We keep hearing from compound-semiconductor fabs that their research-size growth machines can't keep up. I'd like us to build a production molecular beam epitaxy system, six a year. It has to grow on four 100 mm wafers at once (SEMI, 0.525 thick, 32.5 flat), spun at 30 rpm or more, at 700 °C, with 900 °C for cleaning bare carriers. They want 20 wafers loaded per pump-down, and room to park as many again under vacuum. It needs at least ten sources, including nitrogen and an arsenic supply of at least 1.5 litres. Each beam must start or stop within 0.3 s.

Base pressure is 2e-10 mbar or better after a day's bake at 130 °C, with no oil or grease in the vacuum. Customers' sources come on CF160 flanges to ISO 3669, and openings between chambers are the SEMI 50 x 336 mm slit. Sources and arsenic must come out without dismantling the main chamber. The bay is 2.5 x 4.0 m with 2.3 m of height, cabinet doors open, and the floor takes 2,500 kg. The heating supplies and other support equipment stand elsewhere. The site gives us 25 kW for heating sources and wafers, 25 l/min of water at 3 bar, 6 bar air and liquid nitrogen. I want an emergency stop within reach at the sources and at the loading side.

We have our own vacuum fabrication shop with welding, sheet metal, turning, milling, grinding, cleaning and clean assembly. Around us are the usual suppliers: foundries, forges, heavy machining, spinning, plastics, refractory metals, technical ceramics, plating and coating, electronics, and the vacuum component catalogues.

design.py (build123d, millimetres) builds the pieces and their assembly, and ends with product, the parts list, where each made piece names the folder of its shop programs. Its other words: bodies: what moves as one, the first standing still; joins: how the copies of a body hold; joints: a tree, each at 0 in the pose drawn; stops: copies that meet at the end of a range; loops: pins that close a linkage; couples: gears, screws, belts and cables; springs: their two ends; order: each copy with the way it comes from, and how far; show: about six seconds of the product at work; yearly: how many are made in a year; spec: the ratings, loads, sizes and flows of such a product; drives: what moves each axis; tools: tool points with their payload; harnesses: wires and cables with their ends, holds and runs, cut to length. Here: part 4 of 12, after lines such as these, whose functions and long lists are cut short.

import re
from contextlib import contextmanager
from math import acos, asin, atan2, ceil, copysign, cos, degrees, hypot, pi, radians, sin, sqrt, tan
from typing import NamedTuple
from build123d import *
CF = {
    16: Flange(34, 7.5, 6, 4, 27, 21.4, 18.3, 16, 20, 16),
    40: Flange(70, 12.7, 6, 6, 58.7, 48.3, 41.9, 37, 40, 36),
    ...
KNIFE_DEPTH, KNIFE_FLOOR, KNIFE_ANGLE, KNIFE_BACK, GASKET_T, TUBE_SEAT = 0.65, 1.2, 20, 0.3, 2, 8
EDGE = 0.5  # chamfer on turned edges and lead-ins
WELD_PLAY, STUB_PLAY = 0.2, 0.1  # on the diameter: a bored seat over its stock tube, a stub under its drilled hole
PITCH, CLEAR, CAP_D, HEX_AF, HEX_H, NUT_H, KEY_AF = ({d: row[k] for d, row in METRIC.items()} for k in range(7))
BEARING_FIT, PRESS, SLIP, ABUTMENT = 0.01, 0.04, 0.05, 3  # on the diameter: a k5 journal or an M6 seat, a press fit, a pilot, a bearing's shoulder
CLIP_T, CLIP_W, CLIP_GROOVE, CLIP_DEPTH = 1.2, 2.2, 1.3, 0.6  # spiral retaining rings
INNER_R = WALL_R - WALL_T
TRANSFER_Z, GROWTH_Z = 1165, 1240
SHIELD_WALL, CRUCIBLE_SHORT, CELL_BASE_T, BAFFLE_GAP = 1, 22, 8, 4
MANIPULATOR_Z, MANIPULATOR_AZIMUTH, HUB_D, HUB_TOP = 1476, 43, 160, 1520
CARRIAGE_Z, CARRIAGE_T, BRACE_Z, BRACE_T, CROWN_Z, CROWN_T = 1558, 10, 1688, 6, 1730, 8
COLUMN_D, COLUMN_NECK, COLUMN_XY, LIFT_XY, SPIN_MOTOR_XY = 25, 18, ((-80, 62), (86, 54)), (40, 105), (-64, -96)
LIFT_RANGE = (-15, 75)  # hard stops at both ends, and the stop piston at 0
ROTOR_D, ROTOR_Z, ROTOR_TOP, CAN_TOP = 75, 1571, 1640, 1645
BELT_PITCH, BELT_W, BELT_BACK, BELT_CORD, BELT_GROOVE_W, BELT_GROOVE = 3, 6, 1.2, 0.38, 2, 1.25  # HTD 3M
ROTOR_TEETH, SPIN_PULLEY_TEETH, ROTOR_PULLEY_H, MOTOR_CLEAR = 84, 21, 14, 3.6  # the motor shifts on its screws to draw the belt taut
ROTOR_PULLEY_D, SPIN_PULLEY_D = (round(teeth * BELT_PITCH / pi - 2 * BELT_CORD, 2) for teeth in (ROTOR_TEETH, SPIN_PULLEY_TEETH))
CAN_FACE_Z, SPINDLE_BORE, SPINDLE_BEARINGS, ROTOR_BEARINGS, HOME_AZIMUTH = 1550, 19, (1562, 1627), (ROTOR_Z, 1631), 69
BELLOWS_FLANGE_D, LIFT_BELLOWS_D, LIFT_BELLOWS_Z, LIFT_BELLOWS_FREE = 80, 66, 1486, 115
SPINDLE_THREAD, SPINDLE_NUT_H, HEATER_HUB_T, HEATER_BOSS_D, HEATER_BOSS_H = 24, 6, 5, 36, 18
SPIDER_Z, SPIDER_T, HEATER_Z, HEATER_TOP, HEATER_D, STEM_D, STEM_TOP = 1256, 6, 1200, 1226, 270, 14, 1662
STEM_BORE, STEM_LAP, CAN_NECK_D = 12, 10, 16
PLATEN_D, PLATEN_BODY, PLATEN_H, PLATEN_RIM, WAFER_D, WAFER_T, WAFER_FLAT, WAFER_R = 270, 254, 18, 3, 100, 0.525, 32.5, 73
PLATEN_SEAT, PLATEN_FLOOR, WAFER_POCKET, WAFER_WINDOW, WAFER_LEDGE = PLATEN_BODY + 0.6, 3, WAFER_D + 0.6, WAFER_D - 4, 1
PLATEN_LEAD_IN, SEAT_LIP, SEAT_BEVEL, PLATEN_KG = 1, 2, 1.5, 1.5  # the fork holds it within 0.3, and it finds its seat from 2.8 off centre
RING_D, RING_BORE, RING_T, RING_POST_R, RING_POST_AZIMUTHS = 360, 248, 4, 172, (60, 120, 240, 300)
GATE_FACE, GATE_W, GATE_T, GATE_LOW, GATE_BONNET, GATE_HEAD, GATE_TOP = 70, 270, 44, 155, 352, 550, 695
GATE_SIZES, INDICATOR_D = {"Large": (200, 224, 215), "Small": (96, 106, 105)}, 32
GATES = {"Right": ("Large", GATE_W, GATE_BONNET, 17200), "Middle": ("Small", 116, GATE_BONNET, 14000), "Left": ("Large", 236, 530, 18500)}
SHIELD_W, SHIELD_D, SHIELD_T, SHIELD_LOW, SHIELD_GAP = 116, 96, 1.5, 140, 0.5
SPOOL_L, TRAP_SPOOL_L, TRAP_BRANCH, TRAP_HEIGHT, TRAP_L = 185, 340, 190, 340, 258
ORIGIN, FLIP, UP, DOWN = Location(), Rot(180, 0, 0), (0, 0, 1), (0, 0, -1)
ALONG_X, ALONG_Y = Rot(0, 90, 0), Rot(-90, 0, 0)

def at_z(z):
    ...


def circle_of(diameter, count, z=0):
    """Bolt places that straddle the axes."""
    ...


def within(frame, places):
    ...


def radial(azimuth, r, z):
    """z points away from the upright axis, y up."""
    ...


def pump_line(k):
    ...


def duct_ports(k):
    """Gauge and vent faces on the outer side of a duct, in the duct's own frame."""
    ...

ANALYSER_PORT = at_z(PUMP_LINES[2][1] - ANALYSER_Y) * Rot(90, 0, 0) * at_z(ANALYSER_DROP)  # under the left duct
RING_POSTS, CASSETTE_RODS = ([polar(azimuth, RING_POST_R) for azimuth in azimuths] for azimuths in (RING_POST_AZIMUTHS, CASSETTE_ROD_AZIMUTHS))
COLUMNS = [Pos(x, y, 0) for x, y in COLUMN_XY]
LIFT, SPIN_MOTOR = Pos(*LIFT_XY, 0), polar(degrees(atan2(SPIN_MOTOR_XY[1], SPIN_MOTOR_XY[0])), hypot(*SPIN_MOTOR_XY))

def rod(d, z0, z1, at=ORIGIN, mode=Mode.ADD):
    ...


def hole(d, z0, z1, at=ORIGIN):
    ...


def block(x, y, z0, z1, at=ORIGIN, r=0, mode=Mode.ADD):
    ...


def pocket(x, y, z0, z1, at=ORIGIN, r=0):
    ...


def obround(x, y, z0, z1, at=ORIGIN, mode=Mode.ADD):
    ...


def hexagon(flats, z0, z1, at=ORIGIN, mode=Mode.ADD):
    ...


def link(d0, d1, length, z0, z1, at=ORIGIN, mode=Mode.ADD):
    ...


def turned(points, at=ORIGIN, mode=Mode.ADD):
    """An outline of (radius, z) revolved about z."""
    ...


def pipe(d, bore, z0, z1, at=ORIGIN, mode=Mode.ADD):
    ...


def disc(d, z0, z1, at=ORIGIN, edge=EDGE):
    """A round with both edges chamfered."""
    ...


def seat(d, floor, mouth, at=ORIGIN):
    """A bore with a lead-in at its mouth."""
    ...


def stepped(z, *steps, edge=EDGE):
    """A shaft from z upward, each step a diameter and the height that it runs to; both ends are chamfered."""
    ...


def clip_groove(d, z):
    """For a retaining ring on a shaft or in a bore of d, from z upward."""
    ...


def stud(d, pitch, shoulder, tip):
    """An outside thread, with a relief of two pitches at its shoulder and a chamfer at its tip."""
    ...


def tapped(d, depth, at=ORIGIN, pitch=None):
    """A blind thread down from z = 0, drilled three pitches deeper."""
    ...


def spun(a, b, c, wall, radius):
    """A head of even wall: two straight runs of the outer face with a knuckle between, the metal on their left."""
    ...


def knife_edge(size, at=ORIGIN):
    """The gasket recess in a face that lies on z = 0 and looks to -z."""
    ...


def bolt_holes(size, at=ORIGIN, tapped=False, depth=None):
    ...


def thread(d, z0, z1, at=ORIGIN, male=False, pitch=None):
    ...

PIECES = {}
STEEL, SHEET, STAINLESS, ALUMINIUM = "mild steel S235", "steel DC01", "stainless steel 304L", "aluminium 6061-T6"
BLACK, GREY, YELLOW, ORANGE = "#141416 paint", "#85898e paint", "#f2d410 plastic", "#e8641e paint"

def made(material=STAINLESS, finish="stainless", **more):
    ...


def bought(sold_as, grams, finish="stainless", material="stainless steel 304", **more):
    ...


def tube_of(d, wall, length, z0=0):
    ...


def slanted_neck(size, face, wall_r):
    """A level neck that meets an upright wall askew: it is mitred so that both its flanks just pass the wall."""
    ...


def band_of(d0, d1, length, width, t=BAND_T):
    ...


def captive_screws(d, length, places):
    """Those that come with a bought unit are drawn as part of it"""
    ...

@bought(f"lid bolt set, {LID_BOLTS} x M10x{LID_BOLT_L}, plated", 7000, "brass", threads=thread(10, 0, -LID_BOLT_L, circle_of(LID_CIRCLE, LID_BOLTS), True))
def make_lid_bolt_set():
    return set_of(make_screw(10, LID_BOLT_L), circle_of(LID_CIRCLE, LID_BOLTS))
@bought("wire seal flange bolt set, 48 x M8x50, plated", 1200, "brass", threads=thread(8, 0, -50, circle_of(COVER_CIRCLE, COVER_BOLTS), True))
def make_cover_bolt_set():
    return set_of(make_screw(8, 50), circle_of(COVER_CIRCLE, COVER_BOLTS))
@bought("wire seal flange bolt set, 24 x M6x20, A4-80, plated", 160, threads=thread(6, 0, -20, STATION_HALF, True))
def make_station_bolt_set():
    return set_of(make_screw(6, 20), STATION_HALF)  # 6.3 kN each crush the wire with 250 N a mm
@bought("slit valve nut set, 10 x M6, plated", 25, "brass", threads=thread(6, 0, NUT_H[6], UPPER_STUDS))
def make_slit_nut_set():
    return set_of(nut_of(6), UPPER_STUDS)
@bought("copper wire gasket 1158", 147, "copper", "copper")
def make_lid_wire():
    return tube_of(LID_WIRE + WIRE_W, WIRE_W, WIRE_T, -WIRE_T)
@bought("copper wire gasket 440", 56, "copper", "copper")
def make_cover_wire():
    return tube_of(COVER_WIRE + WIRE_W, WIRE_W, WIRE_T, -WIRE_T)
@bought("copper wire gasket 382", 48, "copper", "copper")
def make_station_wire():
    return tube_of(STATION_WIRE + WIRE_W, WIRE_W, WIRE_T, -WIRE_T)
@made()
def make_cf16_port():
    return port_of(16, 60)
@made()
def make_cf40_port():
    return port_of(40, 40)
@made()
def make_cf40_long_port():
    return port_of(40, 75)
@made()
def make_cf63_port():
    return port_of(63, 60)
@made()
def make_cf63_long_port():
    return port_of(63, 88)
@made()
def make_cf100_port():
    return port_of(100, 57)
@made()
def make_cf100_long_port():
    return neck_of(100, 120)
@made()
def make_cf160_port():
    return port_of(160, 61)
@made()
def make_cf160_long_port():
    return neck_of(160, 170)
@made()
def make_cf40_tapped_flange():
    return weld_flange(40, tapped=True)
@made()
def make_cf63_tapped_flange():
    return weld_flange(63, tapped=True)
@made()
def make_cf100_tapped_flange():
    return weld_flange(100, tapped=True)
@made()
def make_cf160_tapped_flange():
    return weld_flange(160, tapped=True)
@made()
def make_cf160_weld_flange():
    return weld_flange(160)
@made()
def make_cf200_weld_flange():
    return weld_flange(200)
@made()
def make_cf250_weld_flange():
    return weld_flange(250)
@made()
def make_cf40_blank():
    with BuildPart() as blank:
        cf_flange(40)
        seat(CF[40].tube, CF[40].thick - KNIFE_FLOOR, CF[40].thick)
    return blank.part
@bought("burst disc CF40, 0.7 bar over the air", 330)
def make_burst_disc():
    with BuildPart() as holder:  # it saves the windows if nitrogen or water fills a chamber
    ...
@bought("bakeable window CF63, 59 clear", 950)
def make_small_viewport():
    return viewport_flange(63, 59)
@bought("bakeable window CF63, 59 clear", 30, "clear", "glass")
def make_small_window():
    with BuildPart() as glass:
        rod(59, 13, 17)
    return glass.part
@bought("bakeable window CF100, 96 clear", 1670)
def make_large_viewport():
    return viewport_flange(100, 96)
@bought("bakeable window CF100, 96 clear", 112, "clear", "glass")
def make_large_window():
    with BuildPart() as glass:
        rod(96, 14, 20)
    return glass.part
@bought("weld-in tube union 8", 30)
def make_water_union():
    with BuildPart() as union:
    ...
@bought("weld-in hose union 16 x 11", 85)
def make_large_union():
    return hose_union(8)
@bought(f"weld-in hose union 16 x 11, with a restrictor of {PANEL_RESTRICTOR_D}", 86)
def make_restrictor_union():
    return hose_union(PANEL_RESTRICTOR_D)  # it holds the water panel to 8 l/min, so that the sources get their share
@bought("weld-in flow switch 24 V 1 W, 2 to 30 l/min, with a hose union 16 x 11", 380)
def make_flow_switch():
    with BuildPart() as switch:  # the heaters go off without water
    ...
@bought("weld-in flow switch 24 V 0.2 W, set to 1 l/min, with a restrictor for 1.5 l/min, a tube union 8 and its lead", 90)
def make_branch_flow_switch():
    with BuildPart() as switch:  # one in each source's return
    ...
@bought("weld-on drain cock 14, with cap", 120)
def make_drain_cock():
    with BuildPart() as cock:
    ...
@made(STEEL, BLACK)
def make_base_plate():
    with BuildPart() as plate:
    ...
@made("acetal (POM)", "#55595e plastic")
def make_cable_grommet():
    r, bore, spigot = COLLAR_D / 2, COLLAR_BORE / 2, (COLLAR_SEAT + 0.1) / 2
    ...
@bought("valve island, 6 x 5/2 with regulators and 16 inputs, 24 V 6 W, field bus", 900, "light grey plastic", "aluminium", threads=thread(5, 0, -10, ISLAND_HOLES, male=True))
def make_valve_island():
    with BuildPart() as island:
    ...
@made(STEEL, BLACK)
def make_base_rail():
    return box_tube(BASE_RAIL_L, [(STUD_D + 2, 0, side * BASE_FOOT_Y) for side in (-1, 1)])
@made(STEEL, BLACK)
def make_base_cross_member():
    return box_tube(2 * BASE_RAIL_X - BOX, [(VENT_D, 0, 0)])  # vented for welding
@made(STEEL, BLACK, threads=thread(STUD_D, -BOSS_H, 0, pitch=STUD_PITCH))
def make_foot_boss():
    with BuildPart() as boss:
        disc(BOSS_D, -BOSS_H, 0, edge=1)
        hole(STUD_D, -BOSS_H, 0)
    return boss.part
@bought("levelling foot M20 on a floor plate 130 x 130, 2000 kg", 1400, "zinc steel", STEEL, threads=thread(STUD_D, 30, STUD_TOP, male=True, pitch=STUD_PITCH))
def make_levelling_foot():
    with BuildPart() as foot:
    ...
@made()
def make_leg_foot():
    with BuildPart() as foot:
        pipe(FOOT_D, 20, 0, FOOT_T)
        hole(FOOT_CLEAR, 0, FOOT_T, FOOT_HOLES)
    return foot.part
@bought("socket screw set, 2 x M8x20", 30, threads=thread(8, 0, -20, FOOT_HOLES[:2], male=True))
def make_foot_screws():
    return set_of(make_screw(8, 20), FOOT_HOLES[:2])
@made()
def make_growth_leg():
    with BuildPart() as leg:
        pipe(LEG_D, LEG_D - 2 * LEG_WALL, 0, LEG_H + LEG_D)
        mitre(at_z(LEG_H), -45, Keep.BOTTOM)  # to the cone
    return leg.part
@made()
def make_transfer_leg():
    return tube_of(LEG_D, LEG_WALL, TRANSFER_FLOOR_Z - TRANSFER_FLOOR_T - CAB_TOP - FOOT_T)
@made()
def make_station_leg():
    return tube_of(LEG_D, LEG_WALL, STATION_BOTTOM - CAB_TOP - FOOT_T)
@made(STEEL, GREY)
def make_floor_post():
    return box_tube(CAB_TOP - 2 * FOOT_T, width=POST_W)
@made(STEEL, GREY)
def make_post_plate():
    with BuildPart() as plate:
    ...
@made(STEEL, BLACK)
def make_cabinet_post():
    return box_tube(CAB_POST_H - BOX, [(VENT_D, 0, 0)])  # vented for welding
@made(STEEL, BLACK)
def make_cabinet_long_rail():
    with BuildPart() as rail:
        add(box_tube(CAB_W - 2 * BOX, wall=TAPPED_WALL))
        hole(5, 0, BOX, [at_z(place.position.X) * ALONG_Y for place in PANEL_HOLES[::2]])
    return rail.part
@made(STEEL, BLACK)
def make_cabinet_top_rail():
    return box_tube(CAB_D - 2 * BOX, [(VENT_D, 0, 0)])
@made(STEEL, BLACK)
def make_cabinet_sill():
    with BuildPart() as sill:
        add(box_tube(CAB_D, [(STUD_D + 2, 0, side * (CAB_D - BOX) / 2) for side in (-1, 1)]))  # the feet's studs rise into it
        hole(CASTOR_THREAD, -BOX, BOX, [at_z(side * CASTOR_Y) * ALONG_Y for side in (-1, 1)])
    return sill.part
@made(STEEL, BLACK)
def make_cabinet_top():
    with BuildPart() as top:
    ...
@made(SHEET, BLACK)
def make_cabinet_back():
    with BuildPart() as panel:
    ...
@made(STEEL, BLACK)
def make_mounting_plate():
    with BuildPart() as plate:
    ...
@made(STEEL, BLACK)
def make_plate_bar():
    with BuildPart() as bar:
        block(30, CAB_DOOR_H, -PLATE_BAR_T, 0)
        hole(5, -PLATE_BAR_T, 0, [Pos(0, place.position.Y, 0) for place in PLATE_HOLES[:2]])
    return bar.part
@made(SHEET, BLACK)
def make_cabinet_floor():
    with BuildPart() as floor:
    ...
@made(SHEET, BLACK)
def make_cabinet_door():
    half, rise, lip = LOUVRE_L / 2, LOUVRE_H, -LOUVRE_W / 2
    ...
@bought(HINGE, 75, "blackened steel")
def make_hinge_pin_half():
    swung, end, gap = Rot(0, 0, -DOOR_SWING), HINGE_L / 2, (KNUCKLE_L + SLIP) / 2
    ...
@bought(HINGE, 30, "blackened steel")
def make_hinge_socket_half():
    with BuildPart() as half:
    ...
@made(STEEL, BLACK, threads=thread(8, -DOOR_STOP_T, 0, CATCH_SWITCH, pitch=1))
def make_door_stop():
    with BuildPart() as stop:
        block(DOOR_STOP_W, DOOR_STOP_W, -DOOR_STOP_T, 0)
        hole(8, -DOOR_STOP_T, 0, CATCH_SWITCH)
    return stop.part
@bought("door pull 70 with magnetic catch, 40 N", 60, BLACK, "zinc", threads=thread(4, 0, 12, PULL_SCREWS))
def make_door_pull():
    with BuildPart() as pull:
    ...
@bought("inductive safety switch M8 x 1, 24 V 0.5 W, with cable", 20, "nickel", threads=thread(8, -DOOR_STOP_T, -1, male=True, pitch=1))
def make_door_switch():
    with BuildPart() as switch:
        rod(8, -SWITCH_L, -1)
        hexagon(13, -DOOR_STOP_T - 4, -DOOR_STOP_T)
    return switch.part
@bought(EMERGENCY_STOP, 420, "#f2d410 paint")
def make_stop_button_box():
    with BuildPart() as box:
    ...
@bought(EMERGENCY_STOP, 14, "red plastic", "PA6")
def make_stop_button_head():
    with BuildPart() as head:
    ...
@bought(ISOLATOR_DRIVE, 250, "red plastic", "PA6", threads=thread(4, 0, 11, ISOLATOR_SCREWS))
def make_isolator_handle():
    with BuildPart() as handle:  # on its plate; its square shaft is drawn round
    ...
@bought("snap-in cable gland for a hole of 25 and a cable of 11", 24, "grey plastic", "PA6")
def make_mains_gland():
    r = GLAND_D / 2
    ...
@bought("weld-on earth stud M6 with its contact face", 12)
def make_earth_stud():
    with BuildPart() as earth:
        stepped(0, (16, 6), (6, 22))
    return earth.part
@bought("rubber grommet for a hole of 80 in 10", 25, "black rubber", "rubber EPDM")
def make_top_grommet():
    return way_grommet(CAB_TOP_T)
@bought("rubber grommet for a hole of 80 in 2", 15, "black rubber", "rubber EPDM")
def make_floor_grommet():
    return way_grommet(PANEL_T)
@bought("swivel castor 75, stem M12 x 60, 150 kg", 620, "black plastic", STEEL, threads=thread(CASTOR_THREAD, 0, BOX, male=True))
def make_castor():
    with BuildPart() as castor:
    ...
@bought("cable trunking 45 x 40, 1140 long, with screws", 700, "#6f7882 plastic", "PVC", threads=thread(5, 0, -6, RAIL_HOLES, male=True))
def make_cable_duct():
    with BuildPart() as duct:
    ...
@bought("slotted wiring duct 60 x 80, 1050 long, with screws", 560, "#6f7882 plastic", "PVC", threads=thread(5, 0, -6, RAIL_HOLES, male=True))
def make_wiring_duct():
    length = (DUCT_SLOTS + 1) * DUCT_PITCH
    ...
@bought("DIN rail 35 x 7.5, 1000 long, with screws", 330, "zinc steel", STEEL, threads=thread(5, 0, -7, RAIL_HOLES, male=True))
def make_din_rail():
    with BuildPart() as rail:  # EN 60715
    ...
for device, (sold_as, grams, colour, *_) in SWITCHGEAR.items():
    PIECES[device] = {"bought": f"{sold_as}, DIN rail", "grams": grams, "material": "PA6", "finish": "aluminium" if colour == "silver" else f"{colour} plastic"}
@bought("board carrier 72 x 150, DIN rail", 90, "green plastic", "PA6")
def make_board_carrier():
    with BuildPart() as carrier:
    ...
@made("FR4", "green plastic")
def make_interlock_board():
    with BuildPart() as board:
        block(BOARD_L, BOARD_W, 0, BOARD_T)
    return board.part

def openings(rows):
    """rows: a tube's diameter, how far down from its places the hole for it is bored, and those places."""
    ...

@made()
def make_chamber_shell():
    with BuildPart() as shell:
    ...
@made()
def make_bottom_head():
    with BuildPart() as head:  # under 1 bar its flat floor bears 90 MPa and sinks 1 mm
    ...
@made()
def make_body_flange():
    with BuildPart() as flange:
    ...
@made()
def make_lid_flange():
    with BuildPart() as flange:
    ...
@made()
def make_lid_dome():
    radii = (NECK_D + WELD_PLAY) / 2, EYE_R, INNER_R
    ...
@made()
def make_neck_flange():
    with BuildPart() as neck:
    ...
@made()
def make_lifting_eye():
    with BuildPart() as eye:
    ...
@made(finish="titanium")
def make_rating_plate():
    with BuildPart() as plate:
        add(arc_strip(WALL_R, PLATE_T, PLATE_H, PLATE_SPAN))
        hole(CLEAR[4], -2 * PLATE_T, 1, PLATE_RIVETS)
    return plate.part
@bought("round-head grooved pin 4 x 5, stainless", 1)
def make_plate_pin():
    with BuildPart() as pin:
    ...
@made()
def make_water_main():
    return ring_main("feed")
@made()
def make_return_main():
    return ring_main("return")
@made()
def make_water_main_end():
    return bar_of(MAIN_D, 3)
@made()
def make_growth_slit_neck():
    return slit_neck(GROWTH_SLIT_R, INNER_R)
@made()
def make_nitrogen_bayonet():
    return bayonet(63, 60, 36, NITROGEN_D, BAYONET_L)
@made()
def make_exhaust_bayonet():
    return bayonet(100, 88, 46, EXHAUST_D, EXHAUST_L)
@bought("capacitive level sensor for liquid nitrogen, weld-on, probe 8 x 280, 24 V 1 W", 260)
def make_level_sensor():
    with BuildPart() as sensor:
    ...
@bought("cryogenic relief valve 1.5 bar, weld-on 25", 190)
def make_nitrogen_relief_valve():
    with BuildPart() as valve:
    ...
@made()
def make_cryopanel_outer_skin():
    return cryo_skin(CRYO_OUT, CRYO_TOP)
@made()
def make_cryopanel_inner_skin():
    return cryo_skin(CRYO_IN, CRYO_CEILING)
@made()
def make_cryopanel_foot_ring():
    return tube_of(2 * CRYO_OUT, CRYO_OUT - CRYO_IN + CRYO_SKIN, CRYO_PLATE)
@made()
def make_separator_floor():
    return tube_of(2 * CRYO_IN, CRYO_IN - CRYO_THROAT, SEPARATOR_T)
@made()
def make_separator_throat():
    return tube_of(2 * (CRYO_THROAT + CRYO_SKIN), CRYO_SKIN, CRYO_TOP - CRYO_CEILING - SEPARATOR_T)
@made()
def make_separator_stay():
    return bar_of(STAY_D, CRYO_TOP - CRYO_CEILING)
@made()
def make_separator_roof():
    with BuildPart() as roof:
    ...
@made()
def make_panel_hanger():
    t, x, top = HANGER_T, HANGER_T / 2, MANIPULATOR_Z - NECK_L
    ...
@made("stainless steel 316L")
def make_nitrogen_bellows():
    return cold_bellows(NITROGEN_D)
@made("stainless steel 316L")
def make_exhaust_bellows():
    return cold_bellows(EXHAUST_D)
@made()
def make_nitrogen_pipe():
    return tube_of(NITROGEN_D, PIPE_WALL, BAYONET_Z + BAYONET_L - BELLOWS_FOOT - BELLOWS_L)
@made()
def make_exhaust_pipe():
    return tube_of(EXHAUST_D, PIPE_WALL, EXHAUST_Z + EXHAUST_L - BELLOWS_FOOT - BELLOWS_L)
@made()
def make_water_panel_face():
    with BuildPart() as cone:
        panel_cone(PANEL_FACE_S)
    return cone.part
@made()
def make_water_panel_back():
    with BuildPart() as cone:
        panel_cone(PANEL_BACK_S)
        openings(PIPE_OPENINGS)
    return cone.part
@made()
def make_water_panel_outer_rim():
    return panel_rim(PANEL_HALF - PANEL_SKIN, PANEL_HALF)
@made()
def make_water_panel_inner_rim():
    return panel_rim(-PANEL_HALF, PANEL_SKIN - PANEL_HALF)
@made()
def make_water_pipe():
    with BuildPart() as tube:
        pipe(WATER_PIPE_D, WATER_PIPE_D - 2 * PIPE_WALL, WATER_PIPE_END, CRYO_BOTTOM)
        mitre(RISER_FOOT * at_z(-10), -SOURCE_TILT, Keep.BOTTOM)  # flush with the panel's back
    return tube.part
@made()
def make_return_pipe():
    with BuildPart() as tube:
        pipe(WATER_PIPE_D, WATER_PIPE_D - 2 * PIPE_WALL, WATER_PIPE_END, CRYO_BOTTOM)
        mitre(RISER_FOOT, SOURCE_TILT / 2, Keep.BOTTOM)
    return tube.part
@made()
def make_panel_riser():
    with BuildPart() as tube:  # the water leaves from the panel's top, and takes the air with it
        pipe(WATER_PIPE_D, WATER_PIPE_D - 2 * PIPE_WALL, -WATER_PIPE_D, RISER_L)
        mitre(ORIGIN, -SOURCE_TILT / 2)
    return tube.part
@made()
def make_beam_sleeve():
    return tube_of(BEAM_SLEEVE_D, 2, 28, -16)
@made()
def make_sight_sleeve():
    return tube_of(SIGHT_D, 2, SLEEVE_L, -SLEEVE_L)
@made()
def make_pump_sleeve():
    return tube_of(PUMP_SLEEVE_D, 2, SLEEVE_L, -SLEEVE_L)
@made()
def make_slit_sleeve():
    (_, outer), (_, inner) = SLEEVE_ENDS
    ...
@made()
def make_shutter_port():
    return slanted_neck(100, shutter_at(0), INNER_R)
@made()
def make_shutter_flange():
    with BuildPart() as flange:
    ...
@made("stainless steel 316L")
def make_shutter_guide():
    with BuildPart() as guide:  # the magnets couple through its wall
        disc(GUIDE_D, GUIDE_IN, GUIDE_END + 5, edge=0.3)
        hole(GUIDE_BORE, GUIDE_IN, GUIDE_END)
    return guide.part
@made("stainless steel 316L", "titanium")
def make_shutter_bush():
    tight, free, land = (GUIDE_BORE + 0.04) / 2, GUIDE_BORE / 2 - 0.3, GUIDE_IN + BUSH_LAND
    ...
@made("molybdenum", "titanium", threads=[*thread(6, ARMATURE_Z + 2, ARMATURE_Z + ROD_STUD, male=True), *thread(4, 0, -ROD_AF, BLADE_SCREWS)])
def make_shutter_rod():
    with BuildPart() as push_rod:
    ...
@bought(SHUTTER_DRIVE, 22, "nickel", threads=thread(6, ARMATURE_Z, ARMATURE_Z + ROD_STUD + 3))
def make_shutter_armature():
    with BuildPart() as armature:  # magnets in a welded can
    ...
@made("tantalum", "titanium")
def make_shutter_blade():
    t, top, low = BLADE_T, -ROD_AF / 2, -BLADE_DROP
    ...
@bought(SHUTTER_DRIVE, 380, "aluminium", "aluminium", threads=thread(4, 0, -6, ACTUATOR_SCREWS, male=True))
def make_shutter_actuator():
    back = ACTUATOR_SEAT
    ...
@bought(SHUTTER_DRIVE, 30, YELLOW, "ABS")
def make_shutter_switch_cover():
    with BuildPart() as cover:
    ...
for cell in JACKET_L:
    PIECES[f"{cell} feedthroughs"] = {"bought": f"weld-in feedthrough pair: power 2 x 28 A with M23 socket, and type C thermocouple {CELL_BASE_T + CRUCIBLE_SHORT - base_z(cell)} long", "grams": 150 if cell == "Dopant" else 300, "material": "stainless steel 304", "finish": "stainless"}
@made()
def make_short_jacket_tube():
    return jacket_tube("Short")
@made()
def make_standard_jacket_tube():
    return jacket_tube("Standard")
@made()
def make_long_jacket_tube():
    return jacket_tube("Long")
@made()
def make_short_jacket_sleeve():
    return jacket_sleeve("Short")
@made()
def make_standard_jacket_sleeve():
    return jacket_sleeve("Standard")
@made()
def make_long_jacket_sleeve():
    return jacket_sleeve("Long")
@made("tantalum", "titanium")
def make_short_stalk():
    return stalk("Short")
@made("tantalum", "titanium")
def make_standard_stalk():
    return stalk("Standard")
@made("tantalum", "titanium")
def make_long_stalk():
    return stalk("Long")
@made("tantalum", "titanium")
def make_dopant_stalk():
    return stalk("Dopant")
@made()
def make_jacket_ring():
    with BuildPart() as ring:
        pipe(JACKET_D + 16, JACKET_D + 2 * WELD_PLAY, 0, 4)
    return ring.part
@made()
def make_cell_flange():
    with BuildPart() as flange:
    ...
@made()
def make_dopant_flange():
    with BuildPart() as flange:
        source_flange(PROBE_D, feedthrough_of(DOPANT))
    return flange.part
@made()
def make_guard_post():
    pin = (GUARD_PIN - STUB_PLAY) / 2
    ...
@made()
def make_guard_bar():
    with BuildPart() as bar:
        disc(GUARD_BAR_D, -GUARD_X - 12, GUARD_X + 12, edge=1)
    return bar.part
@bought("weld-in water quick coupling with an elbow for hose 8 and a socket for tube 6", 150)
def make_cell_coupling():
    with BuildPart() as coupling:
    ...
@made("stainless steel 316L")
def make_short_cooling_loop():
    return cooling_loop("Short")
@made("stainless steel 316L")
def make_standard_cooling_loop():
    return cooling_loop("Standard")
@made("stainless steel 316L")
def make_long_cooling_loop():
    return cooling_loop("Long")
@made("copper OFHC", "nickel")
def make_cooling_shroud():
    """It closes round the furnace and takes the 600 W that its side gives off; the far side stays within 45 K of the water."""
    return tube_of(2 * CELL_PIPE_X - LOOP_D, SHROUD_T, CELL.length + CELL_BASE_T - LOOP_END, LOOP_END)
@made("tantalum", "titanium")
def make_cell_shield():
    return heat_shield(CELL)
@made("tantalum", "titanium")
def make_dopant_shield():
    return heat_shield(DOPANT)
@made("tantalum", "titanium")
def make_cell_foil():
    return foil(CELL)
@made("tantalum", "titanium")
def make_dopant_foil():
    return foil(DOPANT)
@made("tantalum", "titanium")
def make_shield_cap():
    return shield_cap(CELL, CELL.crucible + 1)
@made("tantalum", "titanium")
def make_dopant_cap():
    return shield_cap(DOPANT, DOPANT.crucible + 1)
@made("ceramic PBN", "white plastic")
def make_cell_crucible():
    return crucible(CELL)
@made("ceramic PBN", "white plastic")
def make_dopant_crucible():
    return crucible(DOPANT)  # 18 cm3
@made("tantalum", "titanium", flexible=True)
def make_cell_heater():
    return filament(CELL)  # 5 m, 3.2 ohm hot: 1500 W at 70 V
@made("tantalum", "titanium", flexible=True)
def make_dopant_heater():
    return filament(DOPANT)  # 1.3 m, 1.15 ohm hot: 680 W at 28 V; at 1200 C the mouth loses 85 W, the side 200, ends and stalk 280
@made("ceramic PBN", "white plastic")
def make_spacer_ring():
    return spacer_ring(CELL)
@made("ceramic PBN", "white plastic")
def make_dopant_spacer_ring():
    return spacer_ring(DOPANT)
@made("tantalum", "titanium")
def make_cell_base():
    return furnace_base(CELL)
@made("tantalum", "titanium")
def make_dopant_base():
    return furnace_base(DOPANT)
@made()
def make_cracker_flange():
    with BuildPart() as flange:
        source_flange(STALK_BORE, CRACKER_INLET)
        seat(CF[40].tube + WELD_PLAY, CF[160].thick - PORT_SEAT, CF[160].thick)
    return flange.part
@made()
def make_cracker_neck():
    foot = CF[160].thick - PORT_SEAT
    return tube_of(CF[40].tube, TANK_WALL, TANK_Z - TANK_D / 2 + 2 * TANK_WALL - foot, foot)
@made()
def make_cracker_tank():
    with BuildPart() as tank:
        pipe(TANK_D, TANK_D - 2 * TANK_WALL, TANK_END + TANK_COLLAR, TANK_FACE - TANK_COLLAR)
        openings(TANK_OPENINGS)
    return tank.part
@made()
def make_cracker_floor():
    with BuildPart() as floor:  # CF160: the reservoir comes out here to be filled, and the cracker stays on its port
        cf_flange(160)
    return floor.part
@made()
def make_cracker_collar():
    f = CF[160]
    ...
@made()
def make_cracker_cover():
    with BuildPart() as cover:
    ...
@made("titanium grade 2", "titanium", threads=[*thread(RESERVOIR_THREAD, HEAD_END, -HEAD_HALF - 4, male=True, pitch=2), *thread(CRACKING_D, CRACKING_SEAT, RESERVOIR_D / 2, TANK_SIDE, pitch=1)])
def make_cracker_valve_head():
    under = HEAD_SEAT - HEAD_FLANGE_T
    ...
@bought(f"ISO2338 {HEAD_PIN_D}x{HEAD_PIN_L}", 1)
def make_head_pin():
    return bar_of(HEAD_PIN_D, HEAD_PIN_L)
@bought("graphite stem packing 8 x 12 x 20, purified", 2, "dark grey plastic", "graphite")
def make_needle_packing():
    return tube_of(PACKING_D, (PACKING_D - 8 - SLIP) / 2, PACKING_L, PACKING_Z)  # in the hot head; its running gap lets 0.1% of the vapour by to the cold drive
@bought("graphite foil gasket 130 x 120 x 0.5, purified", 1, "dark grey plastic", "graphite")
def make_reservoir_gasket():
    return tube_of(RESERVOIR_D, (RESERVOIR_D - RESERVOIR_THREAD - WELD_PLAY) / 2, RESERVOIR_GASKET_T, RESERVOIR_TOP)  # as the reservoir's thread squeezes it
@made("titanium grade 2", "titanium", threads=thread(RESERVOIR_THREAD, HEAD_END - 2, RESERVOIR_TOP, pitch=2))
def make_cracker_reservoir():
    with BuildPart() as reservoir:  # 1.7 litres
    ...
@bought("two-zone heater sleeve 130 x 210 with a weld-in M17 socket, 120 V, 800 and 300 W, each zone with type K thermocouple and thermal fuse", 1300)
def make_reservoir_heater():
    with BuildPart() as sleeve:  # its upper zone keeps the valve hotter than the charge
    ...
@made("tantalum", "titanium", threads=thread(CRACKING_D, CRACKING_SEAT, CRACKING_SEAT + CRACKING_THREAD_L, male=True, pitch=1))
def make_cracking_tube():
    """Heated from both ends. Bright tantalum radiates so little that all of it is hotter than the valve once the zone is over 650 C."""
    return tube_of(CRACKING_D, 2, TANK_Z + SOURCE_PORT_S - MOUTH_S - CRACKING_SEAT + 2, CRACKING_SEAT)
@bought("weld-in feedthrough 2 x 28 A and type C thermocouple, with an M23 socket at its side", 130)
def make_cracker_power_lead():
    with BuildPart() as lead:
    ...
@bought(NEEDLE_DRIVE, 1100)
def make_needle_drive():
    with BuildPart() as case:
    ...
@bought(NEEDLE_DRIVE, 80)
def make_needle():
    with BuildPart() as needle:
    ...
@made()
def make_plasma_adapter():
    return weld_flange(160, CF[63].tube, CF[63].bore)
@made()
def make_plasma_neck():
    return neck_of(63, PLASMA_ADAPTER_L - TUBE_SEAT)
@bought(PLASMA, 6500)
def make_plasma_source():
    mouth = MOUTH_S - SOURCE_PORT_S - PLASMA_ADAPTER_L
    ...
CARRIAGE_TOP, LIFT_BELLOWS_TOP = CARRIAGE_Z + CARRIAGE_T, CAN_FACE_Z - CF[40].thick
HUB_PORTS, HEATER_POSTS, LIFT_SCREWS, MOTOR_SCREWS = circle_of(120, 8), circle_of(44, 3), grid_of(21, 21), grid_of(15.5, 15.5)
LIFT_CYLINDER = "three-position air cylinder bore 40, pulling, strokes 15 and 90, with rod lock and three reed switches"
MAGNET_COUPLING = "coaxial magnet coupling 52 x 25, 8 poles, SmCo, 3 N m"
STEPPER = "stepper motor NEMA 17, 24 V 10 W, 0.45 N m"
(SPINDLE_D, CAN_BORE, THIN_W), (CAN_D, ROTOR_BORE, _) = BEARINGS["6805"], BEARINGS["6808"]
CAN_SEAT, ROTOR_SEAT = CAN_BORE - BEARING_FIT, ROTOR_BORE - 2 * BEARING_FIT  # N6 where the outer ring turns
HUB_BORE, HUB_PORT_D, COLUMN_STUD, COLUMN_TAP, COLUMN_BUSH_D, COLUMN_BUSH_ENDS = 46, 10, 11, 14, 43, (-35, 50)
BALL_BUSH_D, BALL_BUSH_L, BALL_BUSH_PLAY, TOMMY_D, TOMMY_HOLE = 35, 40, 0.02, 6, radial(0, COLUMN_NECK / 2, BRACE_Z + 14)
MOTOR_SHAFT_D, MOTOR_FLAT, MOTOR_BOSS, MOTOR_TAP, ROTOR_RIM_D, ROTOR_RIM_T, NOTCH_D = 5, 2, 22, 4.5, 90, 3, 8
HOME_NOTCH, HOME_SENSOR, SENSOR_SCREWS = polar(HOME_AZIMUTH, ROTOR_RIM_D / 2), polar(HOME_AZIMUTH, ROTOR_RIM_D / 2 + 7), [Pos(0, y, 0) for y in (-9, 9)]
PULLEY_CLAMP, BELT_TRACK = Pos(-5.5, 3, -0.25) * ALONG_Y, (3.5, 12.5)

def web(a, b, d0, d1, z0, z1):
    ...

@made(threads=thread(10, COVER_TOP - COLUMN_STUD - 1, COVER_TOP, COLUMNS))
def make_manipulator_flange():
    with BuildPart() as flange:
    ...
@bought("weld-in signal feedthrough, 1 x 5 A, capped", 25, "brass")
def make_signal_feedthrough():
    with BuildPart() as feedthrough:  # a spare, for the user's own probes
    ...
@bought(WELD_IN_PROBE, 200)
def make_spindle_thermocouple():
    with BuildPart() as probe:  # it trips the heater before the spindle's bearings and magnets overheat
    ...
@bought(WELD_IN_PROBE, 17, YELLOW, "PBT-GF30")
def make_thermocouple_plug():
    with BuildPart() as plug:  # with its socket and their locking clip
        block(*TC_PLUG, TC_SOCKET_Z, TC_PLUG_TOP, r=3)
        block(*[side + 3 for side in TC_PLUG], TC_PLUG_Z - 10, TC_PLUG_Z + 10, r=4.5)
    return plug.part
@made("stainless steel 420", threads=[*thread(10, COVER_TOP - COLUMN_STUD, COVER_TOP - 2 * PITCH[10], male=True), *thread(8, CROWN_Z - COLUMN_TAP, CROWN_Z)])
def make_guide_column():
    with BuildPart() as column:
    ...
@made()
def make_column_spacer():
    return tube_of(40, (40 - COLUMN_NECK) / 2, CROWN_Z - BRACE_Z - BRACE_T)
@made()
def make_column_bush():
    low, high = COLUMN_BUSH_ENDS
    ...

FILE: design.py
@bought("linear ball bushing KH2540, 25 x 35 x 40, 1.9 kN", 66, "steel", "bearing steel 100Cr6")
def make_ball_bushing():
    return tube_of(BALL_BUSH_D, (BALL_BUSH_D - COLUMN_D) / 2, BALL_BUSH_L)


def bridge(t):
    for column in COLUMN_XY:
        web(LIFT_XY, column, 76, 52, 0, t)


@made()
def make_column_brace():
    with BuildPart() as brace:
        bridge(BRACE_T)
        hole(COLUMN_NECK + WELD_PLAY, 0, BRACE_T, COLUMNS)
        hole(CYLINDER_D + 1, 0, BRACE_T, LIFT)
    return brace.part


@made()
def make_column_crown():
    with BuildPart() as crown:
        bridge(CROWN_T)
        hole(CLEAR[8], 0, CROWN_T, COLUMNS)
        hole(CYLINDER_D + 1, 0, CROWN_T, LIFT)
        hole(CLEAR[5], 0, CROWN_T, within(LIFT, LIFT_SCREWS))
    return crown.part


@made(threads=thread(10, 0, CARRIAGE_T, LIFT))
def make_lift_carriage():
    with BuildPart() as carriage:
        rod(104, 0, CARRIAGE_T)
        for end, d in ((COLUMN_XY[0], 56), (COLUMN_XY[1], 56), (LIFT_XY, 36), (SPIN_MOTOR_XY, 60)):
            web((0, 0), end, 90, d, 0, CARRIAGE_T)
        hole(CF[40].outside + 1, 0, CARRIAGE_T)
        hole(COLUMN_BUSH_D, 0, CARRIAGE_T, COLUMNS)
        hole(10, 0, CARRIAGE_T, LIFT)
        hole(MOTOR_BOSS + 1, 0, CARRIAGE_T, SPIN_MOTOR)  # NEMA 17
        hole(MOTOR_CLEAR, 0, CARRIAGE_T, within(SPIN_MOTOR, MOTOR_SCREWS))
        hole(3, 0, CARRIAGE_T, within(HOME_SENSOR, SENSOR_SCREWS))
    return carriage.part


@bought("inductive home sensor 26 x 12 x 10, 24 V 0.3 W, with cable and screws", 14, YELLOW, "PBT-GF30", threads=thread(3, 0, -4, SENSOR_SCREWS, male=True))
def make_home_sensor():
    with BuildPart() as sensor:  # it finds the notch in the rotor's rim
        block(12, 26, 0, 10, r=2)
        captive_screws(3, 14, within(at_z(10), SENSOR_SCREWS))
    return sensor.part


CYLINDER_D, CYLINDER_BORE, CYLINDER_NOSE, CYLINDER_TOP = 46, 40, 1646, 1797
PISTON_Z, PISTON_T, STOP_PISTON_Z, STOP_PISTON_T, STOP_SLEEVE_D = 1707, 10, 1682, 6, 22


@bought(LIFT_CYLINDER, 620, "aluminium", "aluminium", threads=thread(5, CROWN_Z - 10, CROWN_Z, LIFT_SCREWS))
def make_lift_cylinder():
    with BuildPart() as cylinder:  # the rod lock is in its nose
        rod(CYLINDER_D, CYLINDER_NOSE, CYLINDER_TOP)
        block(52, 52, CROWN_Z - 10, CROWN_Z, r=5)
        hole(16.1, CYLINDER_NOSE, STOP_PISTON_Z)
        hole(CYLINDER_BORE + 0.1, STOP_PISTON_Z + LIFT_RANGE[0], STOP_PISTON_Z + STOP_PISTON_T)
        hole(STOP_SLEEVE_D + 0.1, STOP_PISTON_Z, PISTON_Z)
        hole(CYLINDER_BORE + 0.1, PISTON_Z + LIFT_RANGE[0], PISTON_Z + PISTON_T + LIFT_RANGE[1])
        hole(5, CROWN_Z - 10, CROWN_Z, LIFT_SCREWS)
    return cylinder.part


@bought(LIFT_CYLINDER, 70)
def make_lift_stop_piston():
    with BuildPart() as piston:  # air holds it up against its shoulder, and the load holds the main piston down on its sleeve
        stepped(STOP_PISTON_Z, (CYLINDER_BORE, STOP_PISTON_Z + STOP_PISTON_T), (STOP_SLEEVE_D, PISTON_Z))
        hole(16.1, STOP_PISTON_Z, PISTON_Z)
    return piston.part


@bought(LIFT_CYLINDER, 200, threads=thread(10, CARRIAGE_Z, CARRIAGE_TOP, male=True))
def make_lift_rod():
    with BuildPart() as piston:
        rod(10, CARRIAGE_Z, CARRIAGE_TOP)
        rod(16, CARRIAGE_TOP, PISTON_Z)
        rod(CYLINDER_BORE, PISTON_Z, PISTON_Z + PISTON_T)
    return piston.part


@made("stainless steel 316L")
def make_lift_bellows():
    """Edge-welded, and made LIFT_BELLOWS_FREE long: it works between 0.3 and 1.1 of that. The vacuum pulls the carriage down with 250 N."""
    return tube_of(LIFT_BELLOWS_D, (LIFT_BELLOWS_D - HUB_BORE) / 2, LIFT_BELLOWS_TOP - LIFT_BELLOWS_Z)


@made()
def make_bellows_flange():
    rim = CAN_FACE_Z - CARRIAGE_Z
    with BuildPart() as flange:  # CF40, sunk in a rim that is welded under the carriage: the drive can unbolts from it with spindle and bearings
        disc(BELLOWS_FLANGE_D, rim, CF[40].thick)
        hole(CF[40].outside + 2, rim, 0)
        knife_edge(40)
        bolt_holes(40, tapped=True)
        hole(CF[40].bore, 0, CF[40].thick)
    return flange.part


@made("stainless steel 316L")
def make_drive_can():
    shoulder = SPINDLE_BEARINGS[1] + THIN_W
    with BuildPart() as can:  # the magnets couple through its wall
        stepped(CAN_FACE_Z, (CF[40].outside, CAN_FACE_Z + CF[40].thick), (CAN_D + ABUTMENT, ROTOR_Z), (CAN_D + BEARING_FIT, CAN_TOP))
        rod(CAN_NECK_D, CAN_TOP, STEM_TOP)
        knife_edge(40, at_z(CAN_FACE_Z))
        bolt_holes(40, at_z(CAN_FACE_Z))
        seat(CAN_SEAT, shoulder, CAN_FACE_Z + KNIFE_FLOOR)
        hole(CAN_BORE - ABUTMENT, shoulder, ROTOR_TOP)
        hole(STEM_D + STUB_PLAY, ROTOR_TOP, STEM_TOP)  # the stem is brazed into the neck, wholly inside the vacuum
        clip_groove(CAN_BORE, SPINDLE_BEARINGS[0] - CLIP_GROOVE)
        clip_groove(CAN_D, ROTOR_BEARINGS[1] + THIN_W)
    return can.part


def belt_grooves(d, teeth, z0, z1):
    """Round-bottomed, in a pulley of d; the radii at the teeth's tips are left off"""
    obround(2 * BELT_GROOVE, BELT_GROOVE_W, z0, z1, circle_of(d, teeth), Mode.SUBTRACT)


@made()
def make_drive_rotor():
    with BuildPart() as rotor:
        stepped(ROTOR_Z, (ROTOR_RIM_D, ROTOR_Z + ROTOR_RIM_T), (ROTOR_PULLEY_D, ROTOR_Z + ROTOR_PULLEY_H), (ROTOR_D, ROTOR_TOP))
        belt_grooves(ROTOR_PULLEY_D, ROTOR_TEETH, ROTOR_Z + ROTOR_RIM_T, ROTOR_Z + ROTOR_PULLEY_H)
        hole(ROTOR_BORE - ABUTMENT, ROTOR_Z, ROTOR_TOP)
        seat(ROTOR_SEAT, ROTOR_BEARINGS[1] + THIN_W, ROTOR_Z)
        hole(NOTCH_D, ROTOR_Z, ROTOR_Z + ROTOR_RIM_T, HOME_NOTCH)
    return rotor.part


@bought(MAGNET_COUPLING, 320, "nickel", "magnet SmCo")
def make_outer_magnet():
    low, high = ROTOR_BEARINGS[0] + THIN_W, ROTOR_BEARINGS[1]
    with BuildPart() as sleeve:  # bonded in the rotor, it spaces the bearings' outer rings
        pipe(ROTOR_SEAT - SLIP, ROTOR_BORE - 2 * ABUTMENT, low, high)
        pipe(ROTOR_SEAT - SLIP, CAN_D + 2, low + 1, high - 1)
    return sleeve.part


@bought(MAGNET_COUPLING, 195, "nickel", "magnet SmCo")
def make_inner_magnet():
    low, high = SPINDLE_BEARINGS[0] + THIN_W, SPINDLE_BEARINGS[1]
    with BuildPart() as sleeve:  # it spaces the bearings' inner rings
        stepped(low, (SPINDLE_D + ABUTMENT, ROTOR_BEARINGS[0] + THIN_W), (CAN_BORE - 2, high - 1), (SPINDLE_D + ABUTMENT, high))
        hole(SPINDLE_D + BEARING_FIT - PRESS, low, high)
    return sleeve.part


@bought(STEPPER, 350, BLACK, STEEL, threads=thread(3, -MOTOR_TAP, 0, MOTOR_SCREWS))
def make_spin_motor():
    with BuildPart() as case:
        block(42, 42, -40, 0, r=5)
        rod(MOTOR_BOSS, 0, 2)
        hole(MOTOR_SHAFT_D + SLIP, -30, 2)
        hole(3, -MOTOR_TAP, 0, MOTOR_SCREWS)
    return case.part


@bought(STEPPER, 9)
def make_spin_motor_shaft():
    with BuildPart() as shaft:
        rod(MOTOR_SHAFT_D, -30, 27)
        pocket(2, MOTOR_SHAFT_D, 7, 27, Pos(MOTOR_FLAT + 1, 0, 0))
    return shaft.part


@bought(f"timing pulley HTD 3M, {SPIN_PULLEY_TEETH} teeth, two flanges, D-bore 5, slit clamp hub with its screw", 14, "aluminium", "aluminium")
def make_spin_pulley():
    flange = SPIN_PULLEY_D + 4
    with BuildPart() as pulley:
        stepped(-2.5, (flange, BELT_TRACK[0]), (SPIN_PULLEY_D, BELT_TRACK[1]), (flange, 14))
        belt_grooves(SPIN_PULLEY_D, SPIN_PULLEY_TEETH, *BELT_TRACK)
        hole(MOTOR_SHAFT_D, -2.5, 14)
        block(2, MOTOR_SHAFT_D, -2.5, 14, Pos(MOTOR_FLAT + 1, 0, 0))
        pocket(flange, 0.8, -2.5, 2.5, Pos(-flange / 2, 0, 0))
        pocket(flange, 2 * flange, 2, 2.5, Pos(-flange / 2, 0, 0))
        hole(4, 0, flange, PULLEY_CLAMP)
        captive_screws(2, 8, [PULLEY_CLAMP])
    return pulley.part


@bought("timing belt HTD 396-3M-6, 132 teeth, glass cord", 5, "black rubber", "rubber", flexible=True)
def make_spin_belt():
    return band_of(ROTOR_PULLEY_D, SPIN_PULLEY_D, hypot(*SPIN_MOTOR_XY), BELT_W, BELT_BACK)  # its teeth are left off


SPINDLE_END = SPIDER_Z - SPINDLE_NUT_H - 1


@made(threads=thread(SPINDLE_THREAD, SPINDLE_END, SPIDER_Z + SPIDER_T - 2, male=True, pitch=1))
def make_spin_shaft():
    top = SPINDLE_BEARINGS[1] + THIN_W
    with BuildPart() as shaft:
        stepped(SPIDER_Z + SPIDER_T, (SPINDLE_D + ABUTMENT, SPINDLE_BEARINGS[0]), (SPINDLE_D + BEARING_FIT, top + 4))
        stud(SPINDLE_THREAD, 1, SPIDER_Z + SPIDER_T, SPINDLE_END)
        hole(SPINDLE_BORE, SPINDLE_END, top + 4)
        clip_groove(SPINDLE_D, top)
    return shaft.part


@bought("all-metal lock nut M24 x 1, thin, silver plated", 22, threads=thread(SPINDLE_THREAD, -SPINDLE_NUT_H, 0, pitch=1))
def make_spindle_nut():
    with BuildPart() as nut:
        hexagon(32, -SPINDLE_NUT_H, 0)
        hole(SPINDLE_THREAD, -SPINDLE_NUT_H, 0)
    return nut.part


def spider(bore, post, places):
    with BuildPart() as plate:
        rod(70, 0, SPIDER_T)
        link(44, 16, RING_POST_R, 0, SPIDER_T, [place * Pos(-RING_POST_R, 0, 0) for place in places])
        hole(bore, 0, SPIDER_T)
        hole(post, 0, SPIDER_T, places)
    return plate.part


def bevelled_seat(d, floor, mouth):
    r = d / 2
    turned([(0, floor), (r, floor), (r, mouth - SEAT_BEVEL), (r + SEAT_BEVEL, mouth), (0, mouth)], mode=Mode.SUBTRACT)


def platen_ring(post, places):
    with BuildPart() as ring:
        rod(PLATEN_D + 10, -RING_T, SEAT_LIP)
        link(40, 16, 40, -RING_T, SEAT_LIP, [place * Pos(-40, 0, 0) for place in places])
        hole(RING_BORE, -RING_T, 0)
        bevelled_seat(PLATEN_SEAT, 0, SEAT_LIP)
        hole(post, -RING_T, SEAT_LIP, places)
    return ring.part


@made()
def make_holder_spider():
    return spider(SPINDLE_THREAD + WELD_PLAY, CLEAR[4], RING_POSTS)


HOLDER_POST_L, HOLDER_POST_TAP = SPIDER_Z - TRANSFER_Z - SEAT_LIP, 8
HOLDER_POST_ENDS = [FLIP, at_z(HOLDER_POST_L)]


@made("molybdenum", "titanium", threads=thread(4, 0, -HOLDER_POST_TAP, HOLDER_POST_ENDS))
def make_holder_post():
    with BuildPart() as post:
        rod(8, 0, HOLDER_POST_L)
        tapped(4, HOLDER_POST_TAP, HOLDER_POST_ENDS)
    return post.part


@made("molybdenum", "titanium")
def make_holder_ring():
    return platen_ring(CLEAR[4], RING_POSTS)


WAFER_PLACES = circle_of(2 * WAFER_R, 4)

@made("molybdenum", "titanium")
def make_platen():
    body, under = PLATEN_BODY / 2, PLATEN_H - PLATEN_RIM
    with BuildPart() as platen:  # pockets for SEMI M1 wafers of 100
        turned([(0, 0), (body - PLATEN_LEAD_IN, 0), (body, PLATEN_LEAD_IN), (body, under), (PLATEN_D / 2, under), (PLATEN_D / 2, PLATEN_H), (body - 2, PLATEN_H), (body - 2, PLATEN_FLOOR), (0, PLATEN_FLOOR)])
        hole(WAFER_WINDOW, 0, WAFER_LEDGE, WAFER_PLACES)
        hole(WAFER_POCKET, WAFER_LEDGE, PLATEN_FLOOR, WAFER_PLACES)
    return platen.part


@bought("gallium arsenide wafer 100 x 0.525", 22, "chrome", "glass", prop=True)
def make_wafer():
    with BuildPart() as wafer:
        rod(WAFER_D, 0, WAFER_T)
        pocket(10, WAFER_D, 0, WAFER_T, Pos(sqrt(WAFER_D**2 - WAFER_FLAT**2) / 2 + 5, 0, 0))
    return wafer.part


HUB_SCREWS = [radial(azimuth, HEATER_BOSS_D / 2, HEATER_BOSS_H - 5) for azimuth in (90, 270)]
STEM_HOLES = [place * at_z((STEM_D - HEATER_BOSS_D) / 2) for place in HUB_SCREWS]


@made("tantalum", "titanium")
def make_heater_stem():
    with BuildPart() as stem:  # its foot runs as hot as the hub; the thin wall leads little heat to the bearings
        pipe(STEM_D, STEM_BORE, 0, ROTOR_TOP + STEM_LAP - HEATER_TOP)
        hole(4 + STUB_PLAY, -4, 0, STEM_HOLES)
    return stem.part


@made("molybdenum", "titanium")
def make_heater_hub():
    with BuildPart() as hub:  # two screws pin it to the stem
        stepped(0, (60, HEATER_HUB_T), (HEATER_BOSS_D, HEATER_BOSS_H))
        hole(STEM_D + STUB_PLAY, 0, HEATER_BOSS_H)
        hole(CLEAR[4], 0, HEATER_HUB_T, HEATER_POSTS)
        hole(4, -HEATER_BOSS_D / 2, 0, HUB_SCREWS)
    return hub.part


HEATER_CAN_R, HEATER_CAN_H, HEATER_CAN_KNUCKLE, HEATER_CAN_HOLE = HEATER_D / 2 + 8, 30, 5, 24
HEATER_LEADS, HEATER_LEAD_D, LEAD_END, HEATER_SOCKET = circle_of(8.5, 4), 3, -20, radial(MANIPULATOR_AZIMUTH, 14, 10)
TERMINAL_Z = LEAD_END - 4  # four screws from below draw the heater's pads onto the leads' ends


@made("tantalum", "titanium")
def make_heater_can():
    with BuildPart() as can:
        spun((HEATER_CAN_R, -HEATER_CAN_H), (HEATER_CAN_R, 0), (HEATER_CAN_HOLE / 2, 0), SHIELD_WALL, HEATER_CAN_KNUCKLE)
        hole(CLEAR[4], -SHIELD_WALL, 0, HEATER_POSTS)
    return can.part


@bought("graphite-in-PBN heater disc 270, two zones, 200 V 5000 W, with shields and type C thermocouple", 1400, "dark grey plastic", "graphite", threads=[*thread(4, -11, -1, HEATER_POSTS), *thread(2, LEAD_END, LEAD_END + 4, HEATER_LEADS, True)])
def make_substrate_heater():
    face = HEATER_Z - HEATER_TOP
    with BuildPart() as heater:
        rod(HEATER_D, face, face + 4)
        rod(HEATER_D, 0, 0.5, [at_z(face + 10), at_z(face + 14), at_z(face + 18)])
        rod(10, face, -1, HEATER_POSTS)
        rod(20, face, -5)  # terminals of the two zones
        hole(4, -11, -1, HEATER_POSTS)
        hole(HEATER_LEAD_D + WELD_PLAY, LEAD_END, 0, HEATER_LEADS)
        hole(CAP_D[2] + EDGE, face, TERMINAL_Z, HEATER_LEADS)
        captive_screws(2, 8, [at_z(TERMINAL_Z) * lead * FLIP for lead in HEATER_LEADS])
        hole(2, face, 0)
    return heater.part


@bought("weld-in feedthrough, 4 x 14 A, with sleeved leads 460 tapped M2, a type C thermocouple and an M17 socket", 170, threads=thread(2, 0, 6, within(at_z(HEATER_TOP + LEAD_END - STEM_TOP), HEATER_LEADS)))
def make_heater_feedthrough():
    with BuildPart() as feedthrough:
        rod(STEM_D, -5, 0)
        rod(CAN_NECK_D, 0, 20)
        rod(17, -14, 0, HEATER_SOCKET)
        rod(HEATER_LEAD_D, HEATER_TOP + LEAD_END - STEM_TOP, 0, HEATER_LEADS)
        hole(2, 0, 6, within(at_z(HEATER_TOP + LEAD_END - STEM_TOP), HEATER_LEADS))
        rod(1.5, HEATER_Z - 3 - STEM_TOP, 0)  # its tip hangs between heater and platen
    return feedthrough.part


# ---------------------------------------------------------------- pump lines

GATE_VALVE = "UHV gate valve on CF200 flanges, bore and bonnet to order, with air cylinder and pilot 24 V"
CRYOPUMP = "UHV cryopump, CF250 inlet, tapered vessel, upright motor, 2200 l/s, with roughing and purge valves"
GATE_MID = at_z(GATE_FACE / 2)
GATE_UP = GATE_MID * ALONG_Y  # z runs up the stem
GATE_FACES = [ORIGIN, at_z(GATE_FACE) * FLIP]
SHIELD_SCREW_X, SHIELD_SCREW_Z = 40, GATE_HEAD - 8
SHIELD_SIDES = [GATE_UP * Rot(0, 0, turn) * Pos(0, SHIELD_D / 2, 0) for turn in (0, 180)]
SHIELD_SCREWS = [Pos(x, 0, SHIELD_SCREW_Z) * ALONG_Y for x in (-SHIELD_SCREW_X, SHIELD_SCREW_X)]
GATE_TAPS = [face * place for face in GATE_FACES for place in circle_of(CF[200].circle, CF[200].bolts)]
SHIELD_TAPS = [side * place for side in SHIELD_SIDES for place in SHIELD_SCREWS]
TERMINAL_BOX, TERMINAL_BOX_W, TERMINAL_BOX_H = GATE_UP * Pos(100, 13, GATE_BONNET), 70, 28
TRAP_UP = at_z(TRAP_BRANCH) * ALONG_Y
TEE_OPENINGS = [(CF[100].tube, 30, [TRAP_UP * at_z(CF[200].tube / 2 + 1)])]


def duct_openings(k):
    sides, under = (CF[16].tube, 70, duct_ports(k)), (CF[40].tube, 70, [ANALYSER_PORT])
    return ([sides], [], [sides, under])[k]


def duct(k):
    with BuildPart() as tube:
        add(slanted_neck(200, pump_line(k), INNER_R))
        openings(duct_openings(k))
    return tube.part


@made()
def make_right_duct():
    return duct(0)


@made()
def make_middle_duct():
    return duct(1)


@made()
def make_left_duct():
    return duct(2)


for line, (*_, grams) in GATES.items():
    PIECES[f"{line} valve body"] = {"bought": GATE_VALVE, "grams": grams, "material": "stainless steel 304", "finish": "stainless", "threads": thread(8, 0, 12, GATE_TAPS) + thread(4, -14, -SHIELD_T, SHIELD_TAPS)}
for gate_size, grams in zip(GATE_SIZES, (4250, 2050)):
    PIECES[f"{gate_size} valve gate"] = {"bought": GATE_VALVE, "grams": grams, "material": "stainless steel 304", "finish": "stainless"}
